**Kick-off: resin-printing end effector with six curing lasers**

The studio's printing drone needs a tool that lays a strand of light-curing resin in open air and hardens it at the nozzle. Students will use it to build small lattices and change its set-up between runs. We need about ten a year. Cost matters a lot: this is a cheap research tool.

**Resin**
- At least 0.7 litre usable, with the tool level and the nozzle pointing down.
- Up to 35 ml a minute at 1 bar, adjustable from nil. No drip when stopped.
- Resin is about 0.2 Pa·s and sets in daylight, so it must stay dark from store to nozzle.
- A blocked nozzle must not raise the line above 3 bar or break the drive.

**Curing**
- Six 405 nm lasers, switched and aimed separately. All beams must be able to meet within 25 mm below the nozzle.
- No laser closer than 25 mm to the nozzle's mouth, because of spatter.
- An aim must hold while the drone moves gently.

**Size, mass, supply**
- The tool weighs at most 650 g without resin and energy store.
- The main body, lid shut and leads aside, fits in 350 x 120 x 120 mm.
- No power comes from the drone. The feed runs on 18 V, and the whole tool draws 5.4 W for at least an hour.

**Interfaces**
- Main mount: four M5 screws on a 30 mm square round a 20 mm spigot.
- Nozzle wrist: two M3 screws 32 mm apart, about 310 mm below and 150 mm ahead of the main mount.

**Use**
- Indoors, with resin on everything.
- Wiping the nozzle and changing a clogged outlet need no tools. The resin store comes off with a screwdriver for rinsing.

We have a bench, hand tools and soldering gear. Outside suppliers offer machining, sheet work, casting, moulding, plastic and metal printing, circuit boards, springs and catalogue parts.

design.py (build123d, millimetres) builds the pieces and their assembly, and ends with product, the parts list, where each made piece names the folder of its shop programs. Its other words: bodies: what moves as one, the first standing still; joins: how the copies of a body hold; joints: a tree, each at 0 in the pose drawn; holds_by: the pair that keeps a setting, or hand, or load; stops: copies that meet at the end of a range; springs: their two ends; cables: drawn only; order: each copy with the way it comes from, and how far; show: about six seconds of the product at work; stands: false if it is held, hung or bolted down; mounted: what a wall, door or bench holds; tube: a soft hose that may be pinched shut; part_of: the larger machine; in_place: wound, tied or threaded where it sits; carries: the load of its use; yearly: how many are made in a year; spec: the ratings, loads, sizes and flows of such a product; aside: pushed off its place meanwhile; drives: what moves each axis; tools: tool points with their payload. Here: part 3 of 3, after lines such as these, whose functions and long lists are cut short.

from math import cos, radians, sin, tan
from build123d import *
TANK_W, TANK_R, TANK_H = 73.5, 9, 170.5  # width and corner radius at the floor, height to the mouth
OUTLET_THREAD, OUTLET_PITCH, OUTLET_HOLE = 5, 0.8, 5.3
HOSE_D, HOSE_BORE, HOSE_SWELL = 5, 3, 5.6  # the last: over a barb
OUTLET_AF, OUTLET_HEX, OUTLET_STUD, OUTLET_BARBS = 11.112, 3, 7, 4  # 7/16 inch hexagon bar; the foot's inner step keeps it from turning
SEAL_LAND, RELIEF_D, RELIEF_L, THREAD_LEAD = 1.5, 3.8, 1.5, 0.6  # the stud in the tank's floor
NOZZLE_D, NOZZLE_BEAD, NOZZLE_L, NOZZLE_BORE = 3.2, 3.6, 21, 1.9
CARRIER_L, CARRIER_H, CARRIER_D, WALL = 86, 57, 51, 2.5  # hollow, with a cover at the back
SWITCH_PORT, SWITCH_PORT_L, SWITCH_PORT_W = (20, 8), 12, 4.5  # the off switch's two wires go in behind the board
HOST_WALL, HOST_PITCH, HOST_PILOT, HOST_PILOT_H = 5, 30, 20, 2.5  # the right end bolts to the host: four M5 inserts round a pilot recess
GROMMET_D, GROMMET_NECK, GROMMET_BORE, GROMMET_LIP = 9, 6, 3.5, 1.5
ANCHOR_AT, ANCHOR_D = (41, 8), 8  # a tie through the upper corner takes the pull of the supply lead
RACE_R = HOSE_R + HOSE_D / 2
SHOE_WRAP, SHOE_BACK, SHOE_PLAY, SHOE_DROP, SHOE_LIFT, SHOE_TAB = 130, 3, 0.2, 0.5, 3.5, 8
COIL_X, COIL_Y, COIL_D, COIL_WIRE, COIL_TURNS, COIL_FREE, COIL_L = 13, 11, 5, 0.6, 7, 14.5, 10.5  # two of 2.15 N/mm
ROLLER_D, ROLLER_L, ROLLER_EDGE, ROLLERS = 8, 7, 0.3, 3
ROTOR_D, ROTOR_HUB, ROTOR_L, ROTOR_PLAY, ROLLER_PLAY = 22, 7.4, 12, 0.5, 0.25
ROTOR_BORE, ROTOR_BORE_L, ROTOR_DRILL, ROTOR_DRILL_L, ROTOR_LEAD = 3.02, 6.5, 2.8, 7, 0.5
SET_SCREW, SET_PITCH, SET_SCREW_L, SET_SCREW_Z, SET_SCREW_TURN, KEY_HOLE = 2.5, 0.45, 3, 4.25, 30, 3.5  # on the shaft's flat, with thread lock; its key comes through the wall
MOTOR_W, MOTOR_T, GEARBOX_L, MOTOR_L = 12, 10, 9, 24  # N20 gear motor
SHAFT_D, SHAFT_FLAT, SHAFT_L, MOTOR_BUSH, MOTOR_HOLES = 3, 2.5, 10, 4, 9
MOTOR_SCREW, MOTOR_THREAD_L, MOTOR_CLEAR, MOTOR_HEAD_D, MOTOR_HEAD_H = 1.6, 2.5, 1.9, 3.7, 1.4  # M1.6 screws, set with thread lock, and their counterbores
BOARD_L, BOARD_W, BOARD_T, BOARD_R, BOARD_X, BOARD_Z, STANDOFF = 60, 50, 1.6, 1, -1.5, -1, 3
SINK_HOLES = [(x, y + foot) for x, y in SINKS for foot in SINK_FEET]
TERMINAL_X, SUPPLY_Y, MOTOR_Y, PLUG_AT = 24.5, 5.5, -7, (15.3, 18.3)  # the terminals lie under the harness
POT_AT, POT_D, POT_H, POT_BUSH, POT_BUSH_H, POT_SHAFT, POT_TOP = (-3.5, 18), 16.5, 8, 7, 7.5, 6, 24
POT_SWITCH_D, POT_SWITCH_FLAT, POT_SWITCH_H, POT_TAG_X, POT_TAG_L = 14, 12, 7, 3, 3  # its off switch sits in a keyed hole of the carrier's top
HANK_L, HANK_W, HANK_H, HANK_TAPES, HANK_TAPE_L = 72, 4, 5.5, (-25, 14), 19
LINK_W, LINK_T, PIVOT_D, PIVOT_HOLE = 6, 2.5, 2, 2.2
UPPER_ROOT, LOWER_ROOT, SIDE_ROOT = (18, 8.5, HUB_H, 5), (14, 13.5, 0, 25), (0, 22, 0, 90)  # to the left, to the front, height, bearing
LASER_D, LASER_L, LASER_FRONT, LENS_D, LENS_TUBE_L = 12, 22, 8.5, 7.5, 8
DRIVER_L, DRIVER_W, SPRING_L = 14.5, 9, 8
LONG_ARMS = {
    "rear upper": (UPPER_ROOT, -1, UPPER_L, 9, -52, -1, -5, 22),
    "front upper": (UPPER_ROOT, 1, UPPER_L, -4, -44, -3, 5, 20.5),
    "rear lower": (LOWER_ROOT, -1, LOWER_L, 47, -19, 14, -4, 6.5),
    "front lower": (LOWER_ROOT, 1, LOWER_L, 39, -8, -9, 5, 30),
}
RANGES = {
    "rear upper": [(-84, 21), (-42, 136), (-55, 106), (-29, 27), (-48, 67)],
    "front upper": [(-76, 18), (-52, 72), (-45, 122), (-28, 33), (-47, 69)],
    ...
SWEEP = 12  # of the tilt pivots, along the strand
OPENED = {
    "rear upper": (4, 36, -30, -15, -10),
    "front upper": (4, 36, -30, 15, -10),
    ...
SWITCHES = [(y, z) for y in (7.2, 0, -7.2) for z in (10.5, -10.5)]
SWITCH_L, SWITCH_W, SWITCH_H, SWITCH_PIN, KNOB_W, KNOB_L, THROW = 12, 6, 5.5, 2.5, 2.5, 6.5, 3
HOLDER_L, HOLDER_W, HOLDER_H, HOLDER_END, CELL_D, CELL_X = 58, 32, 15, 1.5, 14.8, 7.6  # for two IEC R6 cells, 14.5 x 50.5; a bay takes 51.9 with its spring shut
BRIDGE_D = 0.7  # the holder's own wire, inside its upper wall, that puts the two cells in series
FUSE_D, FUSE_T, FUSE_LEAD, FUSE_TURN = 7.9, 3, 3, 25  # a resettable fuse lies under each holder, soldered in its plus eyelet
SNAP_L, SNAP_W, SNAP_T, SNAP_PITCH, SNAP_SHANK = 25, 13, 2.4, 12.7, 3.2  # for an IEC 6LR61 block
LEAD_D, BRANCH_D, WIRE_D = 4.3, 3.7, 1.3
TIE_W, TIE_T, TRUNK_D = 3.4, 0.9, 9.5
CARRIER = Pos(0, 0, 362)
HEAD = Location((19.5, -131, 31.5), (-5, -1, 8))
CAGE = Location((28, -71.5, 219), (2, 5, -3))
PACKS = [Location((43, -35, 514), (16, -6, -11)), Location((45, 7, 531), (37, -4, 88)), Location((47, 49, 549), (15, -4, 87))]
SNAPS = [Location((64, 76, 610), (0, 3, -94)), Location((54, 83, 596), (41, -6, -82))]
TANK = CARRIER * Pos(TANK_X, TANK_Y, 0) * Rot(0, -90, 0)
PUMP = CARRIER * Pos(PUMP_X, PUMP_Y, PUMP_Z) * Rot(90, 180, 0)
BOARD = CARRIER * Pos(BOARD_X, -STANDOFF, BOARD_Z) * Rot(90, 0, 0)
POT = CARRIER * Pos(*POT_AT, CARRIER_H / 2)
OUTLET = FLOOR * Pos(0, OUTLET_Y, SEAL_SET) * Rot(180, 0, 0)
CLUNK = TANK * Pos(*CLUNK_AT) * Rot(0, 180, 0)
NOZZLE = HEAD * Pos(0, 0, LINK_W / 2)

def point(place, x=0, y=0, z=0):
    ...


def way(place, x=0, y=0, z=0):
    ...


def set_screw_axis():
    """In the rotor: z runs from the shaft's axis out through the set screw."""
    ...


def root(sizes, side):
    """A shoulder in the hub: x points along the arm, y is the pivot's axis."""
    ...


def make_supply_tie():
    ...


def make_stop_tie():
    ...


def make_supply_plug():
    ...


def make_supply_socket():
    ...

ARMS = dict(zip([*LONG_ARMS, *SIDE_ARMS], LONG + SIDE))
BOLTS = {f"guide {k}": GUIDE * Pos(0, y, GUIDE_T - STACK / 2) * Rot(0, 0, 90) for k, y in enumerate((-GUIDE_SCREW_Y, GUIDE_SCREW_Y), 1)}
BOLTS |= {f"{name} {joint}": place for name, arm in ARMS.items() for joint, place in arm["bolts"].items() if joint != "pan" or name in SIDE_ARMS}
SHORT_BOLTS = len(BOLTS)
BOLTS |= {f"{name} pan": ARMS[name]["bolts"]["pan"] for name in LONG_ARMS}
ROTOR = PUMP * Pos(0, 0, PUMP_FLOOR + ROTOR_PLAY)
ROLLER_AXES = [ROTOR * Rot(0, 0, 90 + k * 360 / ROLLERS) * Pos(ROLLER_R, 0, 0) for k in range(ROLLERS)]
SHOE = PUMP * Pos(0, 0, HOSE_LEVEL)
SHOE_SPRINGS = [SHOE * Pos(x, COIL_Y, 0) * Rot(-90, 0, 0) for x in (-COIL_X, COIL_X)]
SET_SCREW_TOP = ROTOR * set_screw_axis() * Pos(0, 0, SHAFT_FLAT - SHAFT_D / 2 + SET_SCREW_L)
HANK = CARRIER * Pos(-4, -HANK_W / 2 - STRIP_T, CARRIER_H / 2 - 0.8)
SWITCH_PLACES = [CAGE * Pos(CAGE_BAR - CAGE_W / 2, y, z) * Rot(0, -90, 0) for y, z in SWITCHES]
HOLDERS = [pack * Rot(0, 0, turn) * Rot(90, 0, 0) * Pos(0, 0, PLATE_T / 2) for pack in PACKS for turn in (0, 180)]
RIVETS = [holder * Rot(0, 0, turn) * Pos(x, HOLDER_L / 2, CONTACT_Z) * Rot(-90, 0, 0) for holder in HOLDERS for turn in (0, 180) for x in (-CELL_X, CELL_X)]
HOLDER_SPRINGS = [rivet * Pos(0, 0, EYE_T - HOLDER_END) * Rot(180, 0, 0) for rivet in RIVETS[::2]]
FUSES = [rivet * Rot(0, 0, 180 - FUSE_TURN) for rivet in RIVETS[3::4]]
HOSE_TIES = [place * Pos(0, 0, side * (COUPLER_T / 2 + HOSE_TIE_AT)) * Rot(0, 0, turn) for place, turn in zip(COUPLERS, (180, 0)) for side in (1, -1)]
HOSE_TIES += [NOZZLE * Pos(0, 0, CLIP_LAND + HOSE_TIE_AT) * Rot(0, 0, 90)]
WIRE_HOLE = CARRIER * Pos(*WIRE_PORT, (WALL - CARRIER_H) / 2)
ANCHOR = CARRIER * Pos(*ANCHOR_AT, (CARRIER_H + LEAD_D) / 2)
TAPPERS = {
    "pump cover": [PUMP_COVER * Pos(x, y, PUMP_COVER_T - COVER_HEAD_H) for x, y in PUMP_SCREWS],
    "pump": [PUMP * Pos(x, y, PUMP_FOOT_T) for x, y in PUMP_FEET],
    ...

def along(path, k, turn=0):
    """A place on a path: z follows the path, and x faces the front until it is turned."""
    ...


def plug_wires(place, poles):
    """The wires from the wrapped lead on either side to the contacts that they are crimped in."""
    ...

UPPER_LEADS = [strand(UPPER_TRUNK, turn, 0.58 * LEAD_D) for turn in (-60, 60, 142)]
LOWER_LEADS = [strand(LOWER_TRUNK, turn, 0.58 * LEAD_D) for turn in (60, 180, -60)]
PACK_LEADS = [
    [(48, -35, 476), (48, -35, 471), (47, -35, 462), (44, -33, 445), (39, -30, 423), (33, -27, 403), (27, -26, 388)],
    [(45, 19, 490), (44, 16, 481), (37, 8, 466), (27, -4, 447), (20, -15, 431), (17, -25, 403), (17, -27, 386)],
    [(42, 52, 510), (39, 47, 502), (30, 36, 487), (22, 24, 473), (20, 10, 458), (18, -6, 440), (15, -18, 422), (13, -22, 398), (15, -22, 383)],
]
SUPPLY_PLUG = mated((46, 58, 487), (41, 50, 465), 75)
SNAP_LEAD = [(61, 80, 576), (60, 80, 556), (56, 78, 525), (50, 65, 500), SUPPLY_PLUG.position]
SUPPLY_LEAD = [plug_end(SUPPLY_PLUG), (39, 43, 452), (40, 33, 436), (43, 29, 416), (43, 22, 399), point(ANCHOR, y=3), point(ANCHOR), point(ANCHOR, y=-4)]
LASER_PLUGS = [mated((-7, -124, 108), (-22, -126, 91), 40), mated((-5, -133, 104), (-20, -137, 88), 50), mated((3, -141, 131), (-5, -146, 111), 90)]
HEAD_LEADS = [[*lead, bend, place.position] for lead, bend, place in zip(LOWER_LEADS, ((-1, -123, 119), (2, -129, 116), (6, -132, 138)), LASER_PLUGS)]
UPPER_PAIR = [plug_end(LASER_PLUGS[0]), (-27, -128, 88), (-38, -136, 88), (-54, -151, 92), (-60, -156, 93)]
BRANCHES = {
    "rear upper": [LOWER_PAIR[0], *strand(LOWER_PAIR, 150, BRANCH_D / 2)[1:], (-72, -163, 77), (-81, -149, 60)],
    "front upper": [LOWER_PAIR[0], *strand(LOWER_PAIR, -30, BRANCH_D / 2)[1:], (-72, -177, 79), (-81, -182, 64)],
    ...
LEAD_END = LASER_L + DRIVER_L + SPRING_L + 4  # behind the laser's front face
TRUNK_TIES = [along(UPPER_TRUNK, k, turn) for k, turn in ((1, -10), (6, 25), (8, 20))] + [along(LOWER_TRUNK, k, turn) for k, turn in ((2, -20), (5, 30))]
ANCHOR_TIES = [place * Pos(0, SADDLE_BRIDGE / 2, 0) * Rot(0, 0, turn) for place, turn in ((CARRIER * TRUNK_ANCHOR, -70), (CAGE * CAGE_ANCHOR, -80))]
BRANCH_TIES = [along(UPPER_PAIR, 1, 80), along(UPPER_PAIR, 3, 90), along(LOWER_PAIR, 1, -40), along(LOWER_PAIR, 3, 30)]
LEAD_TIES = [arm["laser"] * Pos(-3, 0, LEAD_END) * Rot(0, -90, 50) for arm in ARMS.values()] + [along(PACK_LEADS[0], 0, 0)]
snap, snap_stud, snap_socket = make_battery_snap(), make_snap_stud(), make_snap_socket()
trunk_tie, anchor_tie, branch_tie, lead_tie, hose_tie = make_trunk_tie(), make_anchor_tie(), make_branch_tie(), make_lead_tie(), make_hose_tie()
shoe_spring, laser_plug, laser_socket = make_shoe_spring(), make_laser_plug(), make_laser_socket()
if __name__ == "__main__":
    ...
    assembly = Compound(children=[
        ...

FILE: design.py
        *[place * Pos(0, -SNAP_T / 2, -SNAP_PITCH / 2) * Rot(90, 0, 0) * snap_socket for place in SNAPS],  # Snap socket
        *[place * trunk_tie for place in TRUNK_TIES],  # Trunk tie
        *[place * anchor_tie for place in ANCHOR_TIES],  # Anchor tie
        *[place * branch_tie for place in BRANCH_TIES],  # Branch tie
        *[place * lead_tie for place in LEAD_TIES],  # Lead tie
        ANCHOR * Pos(0, 0, (LEAD_D - ANCHOR_D) / 2) * Rot(90, 0, 125) * make_supply_tie(),  # Supply tie-1
        WIRE_HOLE * Pos(0, 0, WALL / 2 + GROMMET_LIP + TIE_W / 2 + 1) * Rot(0, 0, 180) * make_stop_tie(),  # Stop tie-1
        *[place * laser_plug for place in LASER_PLUGS],  # Laser plug
        *[place * laser_socket for place in LASER_PLUGS],  # Laser socket
        SUPPLY_PLUG * make_supply_plug(),  # Supply plug-1
        SUPPLY_PLUG * make_supply_socket(),  # Supply socket-1
    ])


# ================================================================ the product
def copies(piece, first, last=None):
    return [f"{piece}-{k}" for k in range(first, (last or first) + 1)]


def bolt(name):
    """The washer, screw and nut of one M2 screw set."""
    k = list(BOLTS).index(name) + 1
    return [f"Disc spring-{k}", f"Pivot screw-{k}" if k <= SHORT_BOLTS else f"Pan screw-{k - SHORT_BOLTS}", f"Pivot nut-{k}"]


def tappers(name):
    before = sum(len(places) for places in list(TAPPERS.values())[:list(TAPPERS).index(name)])
    return copies("Tapping screw", before + 1, before + len(TAPPERS[name]))


def laser(k):
    return [f"Laser barrel-{k}", f"Laser driver-{k}", f"Laser spring-{k}"] + ["Lens tube-1"] * (list(ARMS)[k - 1] == "rear lower")


def chain(name):
    """An arm from the hub outward: each pivot, the body that it moves, that body's pieces and the pivots whose screws it carries."""
    k = list(ARMS).index(name) + 1
    if name in LONG_ARMS:
        return [
            ("shoulder", "link", [f"Upper link-{k}" if k <= 2 else f"Lower link-{k - 2}"], []),
            ("elbow", "forearm", copies("Forearm plate", 2 * k - 1, 2 * k), ["elbow", "wrist"]),
            ("wrist", "bar", [f"Wrist bar-{k}"], []),
            ("pan", "post", [f"Pan post-{k}"], ["pan", "tilt"]),
            ("tilt", "laser", [f"Hanging ring-{k}", *laser(k), f"Lead tie-{k}"], []),
        ]
    j = k - len(LONG_ARMS)
    return [
        ("shoulder", "link", [f"Side link-{j}"], []),
        ("wrist", "angle", [f"Inner angle-{j}", f"Outer angle-{j}"], ["wrist", "swing"]),
        ("swing", "swing link", [f"Swing link-{j}"], []),
        ("pan", "knuckle", [f"Pan knuckle-{j}"], ["pan", "tilt"]),
        ("tilt", "laser", [f"Side ring-{j}", *laser(k), f"Lead tie-{k}"], []),
    ]


def arm_joints(name):
    on, holder = "frame", "Hub-1"
    for (pivot, body, pieces, _), limits in zip(chain(name), RANGES[name]):
        place = ARMS[name][pivot]
        axis = way(place, z=1) if pivot in ("pan", "swing") else way(place, y=-1)
        yield {"name": f"{name} {pivot}", "type": "hinge", "on": on, "moves": f"{name} {body}", "at": place.position, "axis": axis, "range": limits, "holds_by": [pieces[0], holder]}
        on, holder = f"{name} {body}", pieces[0]

def arms_at(share):
    """All thirty pivots, between the beams' meeting point (0) and the opened head (1)."""
    return {f"{name} {link[0]}": share * angle for name, angles in OPENED.items() for link, angle in zip(chain(name), angles)}


def put(names, place, x=0, y=0, z=0):
    """A step of the assembly: the pieces come from (x, y, z) in the frame of place."""
    move = way(place, x, y, z)
    return {"put": [names] if isinstance(names, str) else names, "from": move.normalized(), "travel": round(move.length, 1)}


def screw_up(name):
    washer, screw, nut = bolt(name)
    steps = [put(washer, BOLTS[name], z=3), put(screw, BOLTS[name], z=16)]
    if name.endswith("upper shoulder"):
        return [put(nut, BOLTS[name], z=-2), *steps]
    if "Pan" in screw:
        return [steps[1], put(washer, BOLTS[name], z=-8), put(nut, BOLTS[name], z=-8)]
    return [*steps, put(nut, BOLTS[name], z=-4.5)]


def arm_steps(name):
    """An arm is built aside, a long one from its wrist bar and a side one from its link, then screwed into its lug."""
    arm, side = ARMS[name], ARMS[name]["side"]
    link, second, third, fourth, last = (pieces for _, _, pieces, _ in chain(name))
    if name in LONG_ARMS:
        steps = [{"put": third}, put(fourth, arm["pan"], z=-10), *screw_up(f"{name} pan"), put(last[0], arm["tilt"], z=-15), *screw_up(f"{name} tilt")]
        steps += [put(last[1:-1], arm["laser"], z=-45), put(second[0], arm["elbow"], y=-8), put(second[1], arm["elbow"], y=8), *screw_up(f"{name} wrist")]
        steps += [put(link, arm["shoulder"], x=-10), *screw_up(f"{name} elbow")]
    else:
        steps = [{"put": link}, put(second[0], arm["wrist"], y=-8 * side), put(second[1], arm["wrist"], y=16 * side), *screw_up(f"{name} wrist")]
        steps += [put(third, arm["swing"], x=10), *screw_up(f"{name} swing"), put(fourth, arm["swing"], x=10), *screw_up(f"{name} pan")]
        steps += [put(last[0], arm["tilt"], y=-10 * side), *screw_up(f"{name} tilt"), put(last[1:-1], arm["laser"], z=25)]
    return [{"group": f"{name} arm", "steps": steps}, put(f"@{name} arm", HEAD * root(LONG_ARMS[name][0] if name in LONG_ARMS else SIDE_ROOT, side), x=40), *screw_up(f"{name} shoulder")]


def holder_parts(k):
    return [f"Cell holder-{k}", *copies("Holder rivet", 4 * k - 3, 4 * k), *copies("Holder spring", 2 * k - 1, 2 * k)]


def cable(d, finish, fixed, body="frame", carried=()):
    """A lead through points of the frame, and on through points that a moving body carries."""
    path = [Vector(p) for p in (*fixed, *carried)]
    bodies = ["frame"] * len(fixed) + [body] * len(carried)
    return {"d": d, "finish": finish, "through": [[on, path[k], way(along(path, k), z=1)] for k, on in enumerate(bodies)]}


def printed(folder, material="PA12", finish="#f0f0ee plastic"):
    return {"folder": folder, "material": material, "finish": finish}


def bought(name, material, finish, grams):
    return {"bought": name, "material": material, "finish": finish, "grams": grams}


WRAP, BLACK, RIBBON = "#a9a9a9 plastic", "black rubber", "#d8d8d8 plastic"
MOTOR, MODULE = "N20 gear motor 12 V 2.5 W, 1:298, 0.07 N m rated at 87 rpm", "laser module 405 nm 3 V 0.15 A, 12 mm, with driver"
HOLDER, SWITCH, SNAP, KNOB = "battery holder 2 x AA, 3 V", "slide switch SPDT 0.5 A 50 V", "battery snap for a 9 V 0.55 Ah block", "potentiometer WH148 100k with off switch 1 A, 6 mm shaft"
LASER_PAIR, SUPPLY_PAIR = "keyed wire-to-wire plug and socket, 3 poles, 2 mm pitch, 2 A", "keyed plug and socket JST RCY, 2 poles, 3 A"
SWITCH_TAGS = [point(POT, x, 0, -POT_SWITCH_H - POT_TAG_L) for x in (POT_TAG_X, -POT_TAG_X)]
SWITCH_WAYS = [[point(CARRIER, SWITCH_PORT[0] + x, y, SWITCH_PORT[1] + z) for x, y in ((15, -2), (8, -1), (0, WALL / 2), (-8, 8))] for z in (0.9, -0.9)]
TERMINALS = [point(BOARD, TERMINAL_X + 3.5, y + k * 2.5, BOARD_T + 3) for y in (SUPPLY_Y, MOTOR_Y) for k in (1, -1)]

# Rails, and what hangs on them:
#   18 V, 0.15 A: two 9 V blocks in series on the snaps, by the supply plug and the knob's off switch (1 A) to terminal J1, through fuse F1 (0.5 A) and diode D5.
#     Stop: the knob turned left through its click cuts the whole rail, and so does the supply plug.
#     Pump motor (12 V, 0.21 A rated, 0.75 A at stall): from terminal J2 by the two motor wires, chopped by MOSFET Q1 to the average voltage that the knob sets, 12 V at most.
#       R7 and Q2 hold its current to 0.4 A, which spares its gears; F1 guards the wires. The board cuts the motor once its current has stayed above 0.21 A for 2 s, which spares the winding in a jam.
#       The soldered board is lacquered against spatter, with its heat sinks left bare.
#     Potentiometer: by the three-core ribbon to plug J3. With that plug off or the wiper open, R6 stops the pump.
#   3 V, 0.15 A, six times: one holder, its fuse (0.5 A), its pack's lead, one slide switch, the trunk, a plug (2 A) and a branch to one laser's driver, and back.
#   The twelve AA cells and the two blocks go in before use. The lasers are of class 3B: goggles are worn.
CABLES = [
    *[cable(LEAD_D, WRAP, pack + lead) for pack, lead in zip(PACK_LEADS, UPPER_LEADS)],
    *[cable(LEAD_D, WRAP, lead) for lead in (*HEAD_LEADS, SNAP_LEAD, SUPPLY_LEAD)],
    *[cable(WIRE_D, BLACK, [point(rivet, z=-HOLDER_END), point(rivet, z=1.5), point(rivet, CELL_X / 2, -1, 6), PACK_LEADS[k // 2][0]]) for k, rivet in enumerate(RIVETS[2::4])],
    *[cable(BRIDGE_D, "chrome", [point(rivet, z=-HOLDER_END - BRIDGE_D / 2) for rivet in pair]) for pair in zip(RIVETS[::4], RIVETS[1::4])],
    *[cable(WIRE_D, BLACK, [point(fuse, FUSE_LEAD + FUSE_D - 1, 0, FUSE_T / 2), point(fuse, FUSE_LEAD + FUSE_D + 1, 0, FUSE_T + 1), PACK_LEADS[k // 2][0]]) for k, fuse in enumerate(FUSES)],
    *[cable(1.6, "#707070 plastic", [point(snap, x, 0, -SNAP_PITCH / 2 - 3), point(snap, x, 0, -SNAP_L / 2), point(snap, x, 0, -SNAP_L / 2 - 8), SNAP_LEAD[0]]) for snap in SNAPS for x in (-0.8, 0.8)],
    *[cable(WIRE_D, BLACK, wire) for place in LASER_PLUGS for wire in plug_wires(place, 3)],
    *[cable(WIRE_D, BLACK, wire) for wire in plug_wires(SUPPLY_PLUG, 2)],
    cable(1.6, BLACK, [SUPPLY_LEAD[-1], (43, -4, 391), (42, -9, 378), TERMINALS[0] + Vector(6, 0, 0), TERMINALS[0]]),
    cable(1.6, BLACK, [SUPPLY_LEAD[-1], (41, -4, 391), (41, -5, 379), *SWITCH_WAYS[0], SWITCH_TAGS[0] + Vector(2, -2, -5), SWITCH_TAGS[0]]),
    cable(1.6, BLACK, [TERMINALS[1], TERMINALS[1] + Vector(7, 0, 0), (39, -5, 366), *SWITCH_WAYS[1], SWITCH_TAGS[1] + Vector(2, -2, -6), SWITCH_TAGS[1]]),
    *[cable(1.6, BLACK, [end, end + Vector(6, 0, -1), (40 - 2 * k, -9, 334), (39 - 2 * k, 3, 320), point(WIRE_HOLE, 0.9 - 1.8 * k, -7, -12), *[point(WIRE_HOLE, 0.9 - 1.8 * k, 0, z) for z in (-3, 3, 9)], (28, 20, 360 - 3 * k), (14, 6, 364 - 4 * k), *[point(PUMP, (k - 0.5) * MOTOR_HOLES - x, -k * x, -MOTOR_L - 1.2) for x in (4, 0)]]) for k, end in enumerate(TERMINALS[2:])],
    *[cable(2, BLACK, [point(POT, 14, 5 * k, POT_H - 0.7), point(POT, 19, 3 * k, POT_H - 0.4), point(POT, 25, 1.5 * k - 2, POT_H + 1)]) for k in (-1, 0, 1)],
    *[cable(WIRE_D, RIBBON, [point(POT, 25, 1.5 * k - 2, POT_H + 1), (29, 12 + 1.3 * k, 407 - k), (34, 8 + 1.3 * k, 416 - k), (38, 2 + 1.3 * k, 411), (39, -3 + 1.3 * k, 398), point(HANK, HANK_L / 2, 1.3 * k, 1.5)]) for k in (-1, 0, 1)],
    *[cable(WIRE_D, RIBBON, [point(HANK, HANK_L / 2, 1.3 * k, -1.5), (35, -7, 386 + 1.3 * k), (28, -14, 382 + 1.3 * k), point(BOARD, PLUG_AT[0] + 4, PLUG_AT[1] + 2 * k, 13), point(BOARD, PLUG_AT[0], PLUG_AT[1] + 2.5 * k, 8)]) for k in (-1, 0, 1)],
    *[cable(WIRE_D, BLACK, [UPPER_LEADS[k // 2][-1], point(place, 0, 0, -SWITCH_H - SWITCH_PIN - 3), point(place, 0, 0, -SWITCH_H - SWITCH_PIN)]) for k, place in enumerate(SWITCH_PLACES)],
    *[cable(WIRE_D, BLACK, [point(place, -4, 0, -SWITCH_H - SWITCH_PIN), point(place, -5, 0, -SWITCH_H - SWITCH_PIN - 3), LOWER_LEADS[k // 2][0]]) for k, place in enumerate(SWITCH_PLACES)],
    *[cable(3.6, BLACK, [upper[-1], point(CAGE, 6, 4 * k - 4, -8), lower[0]]) for k, (upper, lower) in enumerate(zip(UPPER_LEADS, LOWER_LEADS))],
]
for name, arm in ARMS.items():
    at, body, branch = arm["laser"], f"{name} laser", BRANCHES[name]
    tied = len(UPPER_PAIR) if name in LONG_ARMS else len(branch) // 2  # beyond this the branch swings with its laser
    CABLES += [
        cable(BRANCH_D, WRAP, branch[:tied], body, branch[tied:] + [point(at, x, 0, LEAD_END + back) for x, back in ((-10, 2), (-3, 0), (0, 0))]),
        cable(WIRE_D, BLACK, [], body, [point(at, 0, 0, LEAD_END), point(at, 1.5, 0, LEAD_END - 2), point(at, 2, 0, LEAD_END - 4.3)]),
        cable(WIRE_D, BLACK, [], body, [point(at, -1, 0, LEAD_END), point(at, -3.8, 0, LEAD_END - 6), point(at, -3.8, 0, LASER_L + DRIVER_L)]),
    ]

PUMP_STEPS = [
    {"group": "rotor", "steps": [
        {"put": ["Rotor-1"]},
        *[step for k, axis in enumerate(ROLLER_AXES, 1) for step in (put(f"Roller-{k}", axis, x=12), put(f"Roller pin-{k}", axis, z=14))],
    ]},
    {"group": "shoe", "steps": [{"put": ["Pump shoe-1"]}, put(copies("Shoe spring", 1, 2), PUMP, y=8)]},
    {"group": "pump", "steps": [
        {"put": ["Pump housing-1"]}, put(["Pump motor-1", "Motor shaft-1"], PUMP, z=-14), put(copies("Motor screw", 1, 2), PUMP, z=20),
        put("@rotor", PUMP, z=20), put("Set screw-1", SET_SCREW_TOP, z=28), put("@shoe", PUMP, z=15),
    ]},
    {"group": "pump cover", "steps": [{"put": ["Pump cover-1"]}, put(["Bearing inner ring-1", "Bearing outer ring-1"], PUMP, z=-8)]},
    {"group": "hose line", "steps": [
        {"put": ["Pump tube-1"]}, put(copies("Coupler", 1, 2), PUMP, y=-12),
        {"put": ["Suction hose-1", "Feed hose-1"], "in_place": "threaded"}, {"put": copies("Hose tie", 1, 4), "in_place": "tied"},
    ]},
]
BOARD_STEPS = [
    *[{"group": device, "steps": [{"put": [f"Heat sink-{k}"]}, put(f"{device}-1", BOARD, x=-10), put(f"Sink screw-{k}", BOARD, x=-10)]} for k, device in ((1, "Freewheel diode"), (2, "MOSFET"))],
    {"group": "controller", "steps": [{"put": ["Controller board-1"]}, put("@Freewheel diode", BOARD, z=30), put("@MOSFET", BOARD, z=30), put(copies("Foot screw", 1, len(SINK_HOLES)), BOARD, z=-10)]},
]
TANK_STEPS = [
    {"group": "outlet", "steps": [
        {"put": ["Outlet-1"]}, put("Outlet seal-1", OUTLET, z=25), {"put": ["Pick-up hose-1"], "in_place": "threaded"}, put("Clunk-1", CLUNK, z=-10),
    ]},
    {"group": "lid", "steps": [{"put": ["Lid-1"]}, put("Lid gasket-1", TANK, z=-30), put("Vent valve-1", TANK, z=15)]},
    {"group": "tank", "steps": [
        {"put": ["Tank-1"]}, {"put": ["Tape wrap-1"], "in_place": "wound"},
        put("@outlet", TANK, z=TANK_H + 25), put("Floor washer-1", OUTLET, z=25), put("Outlet nut-1", OUTLET, z=25),
    ]},
    *[{"group": f"tank screw {k}", "steps": [{"put": [f"Tank screw-{k}"]}, put(f"Outlet seal-{k + 1}", TANK, z=-12)]} for k in (1, 2)],
]
HEAD_STEPS = [
    {"put": ["Hub-1"]}, put(copies("Hub insert", 1, 2), HEAD, x=8),
    put("Nozzle-1", HEAD, z=-20), put("Nozzle clip-1", HEAD, x=-10), put("Nozzle tip-1", HEAD, z=-10), put("Hose guide-1", HEAD, z=15),
    *[step for k, out in ((1, -10), (2, 10)) for step in ({"put": bolt(f"guide {k}")[2:], "path": [way(HEAD, z=-2.5), way(HEAD, y=out)]}, *screw_up(f"guide {k}")[:2])],
    *[step for name in ("rear upper", "front upper", "rear lower", "front lower", "rear side", "front side") for step in arm_steps(name)],
]
CAGE_STEPS = [
    {"put": ["Switch cage-1"]},
    *[{"put": [f"Switch body-{k}", f"Switch knob-{k}"], "path": [way(CAGE, x=8), way(CAGE, y=-30)]} for k in range(1, len(SWITCHES) + 1)],
]

product = {
    "name": "Resin-printing end effector with six curing lasers",
    "yearly": 10,
    "pieces": {
        "Carrier": printed("carrier"),
        "Back cover": printed("back_cover"),
        "Grommet": bought("grommet 3.5 x 6 for a 2.5 mm wall", "rubber EPDM", BLACK, 0.2),
        "Fork": printed("fork"),
        "Insert": {"bought": "INSERT M5x7"},
        "Tank": bought("clip-lock storage box 0.9 l, 90 x 90 x 170", "PP", "#1c1c1c paint", 85),
        "Tape wrap": bought("black PVC insulating tape 19 mm", "PVC", "#1c1c1c plastic", 14),
        "Lid": bought("clip-lock lid 90 x 90 with four hinged flaps", "PP", "#1c1c1c paint", 24),
        "Lid gasket": bought("silicone seal for the clip-lock lid", "silicone", "#b8b8b8 plastic", 3),
        "Vent valve": bought("black duckbill check valve 4 mm", "rubber EPDM", BLACK, 0.1),
        "Outlet": {"folder": "outlet", "material": "stainless steel 303", "finish": "stainless steel", "threads": [{"male": True, "d": OUTLET_THREAD, "pitch": OUTLET_PITCH, "from": [0, 0, SEAL_LAND + RELIEF_L], "to": [0, 0, OUTLET_STUD]}]},
        "Outlet seal": bought("flat seal 5 x 10 x 1", "rubber EPDM", BLACK, 0.1),
        "Floor washer": {"bought": "ISO7089 M5", "material": "stainless steel 304", "finish": "blackened steel"},
        "Outlet nut": {"bought": "ISO4035 M5", "material": "stainless steel 304", "finish": "blackened steel"},
        "Tank screw": {"bought": "ISO7045 M5x10", "material": "stainless steel 304", "finish": "stainless steel"},
        "Pick-up hose": bought("black silicone hose 3 x 5, 50 Shore A", "silicone", BLACK, 1) | {"tube": HOSE_D},
        "Clunk": bought("tank clunk weight 12 x 14 for 3 mm hose", "stainless steel 304", "stainless steel", 12),
        "Suction hose": bought("black silicone hose 3 x 5", "silicone", BLACK, 2) | {"tube": HOSE_D},
        "Feed hose": bought("black silicone hose 3 x 5", "silicone", BLACK, 5) | {"tube": HOSE_D},
        "Pump tube": bought("silicone pump tube 3 x 5", "silicone", BLACK, 1) | {"tube": HOSE_D},
        "Hose tie": bought("cable tie 2.5 mm", "PA6", "black plastic", 0.1),
        "Coupler": bought("barbed hose coupler 3 mm", "PP", "white plastic", 0.2),
        "Pump housing": printed("pump_housing"),
        "Pump cover": printed("pump_cover"),
        "Pump shoe": printed("pump_shoe"),
        "Shoe spring": {"folder": "shoe_spring", "material": "spring steel", "finish": "steel"},
        "Rotor": {"folder": "rotor", "material": "stainless steel 303", "finish": "stainless steel", "threads": [{"male": False, "d": SET_SCREW, "pitch": SET_PITCH, "from": point(set_screw_axis(), z=ROTOR_HUB / 2), "to": point(set_screw_axis(), z=ROTOR_BORE / 2)}]},
        "Set screw": {"bought": "ISO4026 M2.5x3"},
        "Roller": {"folder": "roller", "material": "acetal (POM)", "finish": "white plastic"},
        "Roller pin": {"bought": "ISO2338 2x12"},
        "Bearing inner ring": {"bought": "BEARING 683"},
        "Bearing outer ring": {"bought": "BEARING 683"},
        "Pump motor": bought(MOTOR, "steel", "zinc steel", 9.5) | {"threads": [{"male": False, "d": MOTOR_SCREW, "pitch": 0.35, "from": [x * MOTOR_HOLES / 2, 0, 0], "to": [x * MOTOR_HOLES / 2, 0, -MOTOR_THREAD_L]} for x in (-1, 1)]},
        "Motor shaft": bought(MOTOR, "steel", "steel", 0.6),
        "Motor screw": {"bought": "ISO7045 M1.6x4"},
        "Controller board": {"folder": "controller_board", "material": "FR4", "finish": "#20262a plastic"},
        "Heat sink": {"folder": "heat_sink", "material": "aluminium 6063-T6", "finish": "aluminium"},
        "Freewheel diode": bought("Schottky diode MBRF745, TO-220F, 45 V 7.5 A", "plastic", "#303030 plastic", 2),
        "MOSFET": bought("MOSFET IRLIZ44N, TO-220F, 55 V 30 A", "plastic", "#303030 plastic", 2),
        "Sink screw": {"bought": "ISO7045 M3x6"},
        "Foot screw": {"bought": "ISO7045 M2x6"},
        "Potentiometer": bought(KNOB, "steel", "zinc steel", 5),
        "Potentiometer shaft": bought(KNOB, "aluminium", "aluminium", 1),
        "Ribbon hank": bought("ribbon cable, three cores, folded", "PVC", RIBBON, 2),
        "Hank tape": bought("black PVC insulating tape 19 mm", "PVC", "#1c1c1c plastic", 0.3),
        "Tapping screw": {"bought": "TAPPING 2.9x13"},
        "Hub": printed("hub"),
        "Hub insert": {"bought": "INSERT M3x4"},
        "Hose guide": printed("hose_guide"),
        "Nozzle": {"folder": "nozzle", "material": "stainless steel 303", "finish": "stainless steel"},
        "Nozzle tip": bought("Luer slip tip, 3.2 mm stem, 1.9 mm bore", "stainless steel 304", "stainless steel", 1),
        "Nozzle clip": {"bought": "DIN6799 3.2"},
        "Upper link": printed("upper_link"),
        "Lower link": printed("lower_link"),
        "Forearm plate": printed("forearm_plate"),
        "Wrist bar": printed("wrist_bar"),
        "Pan post": printed("pan_post"),
        "Hanging ring": printed("hanging_ring"),
        "Side link": printed("side_link"),
        "Inner angle": printed("inner_angle"),
        "Outer angle": printed("outer_angle"),
        "Swing link": printed("swing_link"),
        "Pan knuckle": printed("pan_knuckle"),
        "Side ring": printed("side_ring"),
        "Laser barrel": bought(MODULE, "brass", "#141414 paint", 6),
        "Laser driver": bought(MODULE, "FR4", "#2a2e2c plastic", 0.8),
        "Laser spring": bought(MODULE, "steel", "chrome", 0.2),
        "Lens tube": bought(MODULE, "aluminium", "#141414 paint", 0.8),
        "Pivot screw": {"bought": "ISO7045 M2x12"},
        "Pan screw": {"bought": "ISO4017 M2x14"},
        "Disc spring": bought("disc spring 5 x 2.2 x 0.2, 0.4 free, 50 N at 0.3", "stainless spring steel 301", "stainless steel", 0.03),
        "Pivot nut": {"bought": "ISO10511 M2"},
        "Switch cage": printed("switch_cage"),
        "Switch body": bought(SWITCH, "plastic", "black plastic", 0.9),
        "Switch knob": bought(SWITCH, "plastic", "#303030 plastic", 0.1),
        "Pack plate": {"folder": "pack_plate", "material": "acrylic", "finish": "white plastic"},
        "Cell holder": bought(HOLDER, "ABS", "#121212 plastic", 6),
        "Holder rivet": bought(HOLDER, "brass", "chrome", 0.05),
        "Holder spring": bought(HOLDER, "steel", "chrome", 0.25),
        "Cell fuse": bought("resettable PTC fuse MF-R050, 0.5 A", "plastic", "#303030 plastic", 0.3),
        "Battery snap": bought(SNAP, "PVC", "#505050 plastic", 1),
        "Snap stud": bought(SNAP, "brass", "chrome", 0.3),
        "Snap socket": bought(SNAP, "brass", "chrome", 0.3),
        "Trunk tie": bought("cable tie 3.4 mm", "PA6", "black plastic", 0.3),
        "Anchor tie": bought("cable tie 3.4 mm", "PA6", "black plastic", 0.3),
        "Branch tie": bought("cable tie 3.4 mm", "PA6", "black plastic", 0.3),
        "Lead tie": bought("cable tie 3.4 mm", "PA6", "black plastic", 0.2),
        "Supply tie": bought("cable tie 3.4 mm", "PA6", "black plastic", 0.3),
        "Stop tie": bought("cable tie 3.4 mm", "PA6", "black plastic", 0.2),
        "Laser plug": bought(LASER_PAIR, "PA6", "#6a6a6a plastic", 0.3),
        "Laser socket": bought(LASER_PAIR, "PA6", "#6a6a6a plastic", 0.5),
        "Supply plug": bought(SUPPLY_PAIR, "PA6", "#6a6a6a plastic", 0.3),
        "Supply socket": bought(SUPPLY_PAIR, "PA6", "#6a6a6a plastic", 0.5),
    },
    "bodies": {
        "frame": ["Carrier-1"],
        "rotor": ["Rotor-1", "Motor shaft-1", "Set screw-1", "Bearing inner ring-1", *copies("Roller pin", 1, ROLLERS)],
        "shoe": ["Pump shoe-1"],
        **{f"roller {k}": [f"Roller-{k}"] for k in range(1, ROLLERS + 1)},
        "speed knob": ["Potentiometer shaft-1"],
        **{f"switch {k}": [f"Switch knob-{k}"] for k in range(1, len(SWITCHES) + 1)},
        **{f"{name} {body}": pieces + [part for pivot in pivots for part in bolt(f"{name} {pivot}")] for name in ARMS for _, body, pieces, pivots in chain(name)},
    },
    "joins": [
        *[[insert_name, "Carrier-1", "press"] for insert_name in copies("Insert", 1, 4)],
        *[[insert_name, "Fork-1", "press"] for insert_name in copies("Insert", 5, 6)],
        *[[insert_name, "Hub-1", "press"] for insert_name in copies("Hub insert", 1, 2)],
        ["Tape wrap-1", "Tank-1", "glue"],  # self-adhesive, wound on under stretch; it carries nothing
        ["Lid-1", "Tank-1", "snap"],  # it is laid on with the flaps up; they are shut and opened one at a time
        ["Vent valve-1", "Lid-1", "snap"],
        # The hoses are stretched over barbs, which are drawn into their walls
        ["Pick-up hose-1", "Clunk-1", "press"],
        ["Pick-up hose-1", "Outlet-1", "press"],
        ["Suction hose-1", "Outlet-1", "press"],
        ["Suction hose-1", "Coupler-1", "press"],
        ["Pump tube-1", "Coupler-1", "press"],
        ["Pump tube-1", "Coupler-2", "press"],
        ["Feed hose-1", "Coupler-2", "press"],
        ["Feed hose-1", "Nozzle-1", "press"],
        *[[f"Hose tie-{k}", hose_name, "tie"] for k, hose_name in enumerate(("Suction hose-1", "Pump tube-1", "Feed hose-1", "Pump tube-1", "Feed hose-1"), 1)],
        ["Grommet-1", "Carrier-1", "snap"],
        ["Supply tie-1", "Carrier-1", "tie"],
        ["Anchor tie-1", "Carrier-1", "tie"],
        ["Anchor tie-2", "Switch cage-1", "tie"],
        *[[f"Laser plug-{k}", f"Laser socket-{k}", "press"] for k in range(1, len(LASER_PLUGS) + 1)],
        ["Supply plug-1", "Supply socket-1", "press"],
        ["Nozzle-1", "Hub-1", "glue"],
        ["Nozzle tip-1", "Nozzle-1", "press"],
        ["Bearing outer ring-1", "Pump cover-1", "glue"],
        *[[pin, "Rotor-1", "press"] for pin in copies("Roller pin", 1, ROLLERS)],
        ["Freewheel diode-1", "Controller board-1", "solder"],
        ["MOSFET-1", "Controller board-1", "solder"],
        ["Potentiometer-1", "Carrier-1", "glue"],
        *[[f"Snap {contact}-{k}", f"Battery snap-{k}", "stake"] for contact in ("stud", "socket") for k in (1, 2)],
        *[[tape, "Ribbon hank-1", "glue"] for tape in copies("Hank tape", 1, 2)],
        *[[tape, "Carrier-1", "glue"] for tape in copies("Hank tape", 1, 2)],
        *[[chain(name)[-1][2][1], chain(name)[-1][2][0], "glue"] for name in ARMS],
        *[[f"Laser driver-{k}", f"Laser barrel-{k}", "solder"] for k in range(1, len(ARMS) + 1)],
        *[[f"Laser spring-{k}", f"Laser driver-{k}", "solder"] for k in range(1, len(ARMS) + 1)],
        *[[body, "Switch cage-1", "glue"] for body in copies("Switch body", 1, len(SWITCHES))],
        ["Lens tube-1", "Laser barrel-3", "glue"],  # its maker screws it in and locks it
        *[[f"Holder rivet-{k + 1}", f"Cell holder-{k // 4 + 1}", "stake"] for k in range(len(RIVETS))],
        *[[f"Holder rivet-{2 * k + 1}", f"Holder spring-{k + 1}", "stake"] for k in range(len(HOLDER_SPRINGS))],
        *[[f"Cell fuse-{k}", f"Holder rivet-{4 * k}", "solder"] for k in range(1, len(FUSES) + 1)],
        *[[f"Cell holder-{k + 1}", f"Pack plate-{k // 2 + 1}", "glue"] for k in range(len(HOLDERS))],
    ],
    "joints": [
        {"name": "pump", "type": "hinge", "on": "frame", "moves": "rotor", "at": ROTOR.position, "axis": way(PUMP, z=1)},
        *[{"name": f"roller {k}", "type": "hinge", "on": "rotor", "moves": f"roller {k}", "at": point(axis, z=ROTOR_L / 2), "axis": way(PUMP, z=1)} for k, axis in enumerate(ROLLER_AXES, 1)],
        {"name": "pump shoe", "type": "slide", "on": "frame", "moves": "shoe", "at": point(SHOE, y=RACE_R), "axis": way(PUMP, y=1), "range": [-SHOE_DROP, SHOE_LIFT], "holds_by": "load"},
        {"name": "speed knob", "type": "hinge", "on": "frame", "moves": "speed knob", "at": point(POT, z=POT_H), "axis": [0, 0, -1], "range": [0, 300], "holds_by": ["Potentiometer shaft-1", "Potentiometer-1"]},  # 0 is off
        *[{"name": f"switch {k}", "type": "slide", "on": "frame", "moves": f"switch {k}", "at": place.position, "axis": way(place, x=-1), "range": [0, THROW], "holds_by": [f"Switch knob-{k}", f"Switch body-{k}"]} for k, place in enumerate(SWITCH_PLACES, 1)],
        *[joint for name in ARMS for joint in arm_joints(name)],  # set by hand, held by friction
    ],
    "stops": [{"joint": "pump shoe", "at": end, "between": ["Pump shoe-1", "Pump housing-1"]} for end in (-SHOE_DROP, SHOE_LIFT)],
    "springs": [{"copy": f"Shoe spring-{k}", "from": ["shoe", place.position], "to": ["frame", point(place, z=COIL_L)]} for k, place in enumerate(SHOE_SPRINGS, 1)],
    # The tube asks about 0.045 N m and a turn gives 0.4 ml; peak is the motor's own, of which the board's current limit lets through 0.12
    "drives": [{"joint": "pump", "by": ["Pump motor-1", "Motor shaft-1"], "rated": 0.07, "peak": 0.2, "speed": 520}],
    "tools": [{"on": "Nozzle tip-1", "at": point(NOZZLE, z=-LINK_W - NOZZLE_L), "payload_kg": 0}]
    + [{"on": f"Laser barrel-{k}", "at": arm["laser"].position, "payload_kg": 0} for k, arm in enumerate(ARMS.values(), 1)],
    "cables": CABLES,
    "order": [
        *PUMP_STEPS, *BOARD_STEPS, *TANK_STEPS,
        {"put": ["Carrier-1"]}, put(copies("Insert", 1, 4), CARRIER, x=10), put("Grommet-1", CARRIER, z=-10),
        put("@pump", CARRIER, y=55), put(tappers("pump"), CARRIER, y=50),
        {"group": "fork", "steps": [{"put": ["Fork-1"]}, put(copies("Insert", 5, 6), TANK, z=10)]}, put("@fork", CARRIER, x=-20), put(tappers("fork"), CARRIER, x=-100),
        put("@controller", BOARD, z=10), put(tappers("board"), BOARD, z=40),
        put(["Potentiometer-1", "Potentiometer shaft-1"], CARRIER, z=15), put("Ribbon hank-1", CARRIER, z=15), {"put": copies("Hank tape", 1, 2), "in_place": "wound"},
        put("@tank", TANK, z=80), put("@tank screw 1", TANK, z=TANK_H + 10), put("@tank screw 2", TANK, z=TANK_H + 10), put("@lid", TANK, z=30),
        {"group": "head", "steps": HEAD_STEPS}, put("@head", CARRIER, y=-150),
        {"group": "switches", "steps": CAGE_STEPS}, put("@switches", CARRIER, x=60),
        *[step for k, pack in enumerate(PACKS, 1) for step in (
            {"group": f"pack {k}", "steps": [{"put": [f"Pack plate-{k}"]}, put(holder_parts(2 * k - 1), pack, y=-20), put(holder_parts(2 * k), pack, y=20), put(copies("Cell fuse", 2 * k - 1, 2 * k), pack, z=-8)]},
            put(f"@pack {k}", CARRIER, x=70))],
        *[put([f"Battery snap-{k}", f"Snap stud-{k}", f"Snap socket-{k}"], CARRIER, z=40) for k in (2, 1)],
        put("@hose line", PUMP, z=25) | {"aside": {"Pump shoe-1": way(PUMP, y=SHOE_LIFT)}},
        put("@pump cover", PUMP, z=15), put(tappers("pump cover"), PUMP, z=15),
        *[put([f"Laser plug-{k}", f"Laser socket-{k}"], CARRIER, y=-60, z=30) for k in range(1, len(LASER_PLUGS) + 1)],
        put(["Supply plug-1", "Supply socket-1"], CARRIER, x=40),
        {"put": [f"Hose tie-{len(HOSE_TIES)}", "Supply tie-1", "Stop tie-1", *copies("Anchor tie", 1, len(ANCHOR_TIES))], "in_place": "tied"},
        {"put": [*copies("Trunk tie", 1, len(TRUNK_TIES)), *copies("Branch tie", 1, len(BRANCH_TIES)), *copies("Lead tie", 1, len(LEAD_TIES))], "in_place": "tied"},
        put("Back cover-1", CARRIER, y=15), put(tappers("back cover"), CARRIER, y=15),
    ],
    "show": [
        {"move": arms_at(1), "seconds": 1.4},
        {"move": arms_at(0), "seconds": 1.4},
        {"move": {f"switch {k}": THROW for k in range(1, len(SWITCHES) + 1)}, "seconds": 0.5},
        {"light": True, "seconds": 0.3},
        {"move": {"speed knob": 300}, "seconds": 0.6},
        {"move": {"pump": 450, **{f"{name} tilt": SWEEP for name in ARMS}}, "seconds": 0.9, "steady": True},
        {"move": {"pump": 900, **{f"{name} tilt": 0 for name in ARMS}}, "seconds": 0.9, "steady": True},
    ],
    "carries": [{"on": ["Tank-1"], "newtons": 10}],  # a full tank of resin
    "stands": False,
    # The host bolts to the carrier's right end, and its wrist to the hub's two pads, within the reach of hose and harness.
    "mounted": ["Carrier-1"],
    "part_of": "printing drone",
    "spec": {
        "grams": 570,  # with 20 g for the five battery straps, which are not drawn
        "volts": 18,  # the pump's rail; each laser has 3 V of its own
        "watts": 5.4,  # half for the pump, half for the lasers
        "mates": [["Carrier-1", f"holes {HOST_PITCH}"]],
        "flows": [{"of": "resin", "bar": 1, "in": point(CLUNK, z=1), "out": point(NOZZLE, z=1 - LINK_W - NOZZLE_L), "bore": 1.5}],  # 35 ml a minute at most; the rollers are its valve
    },
}
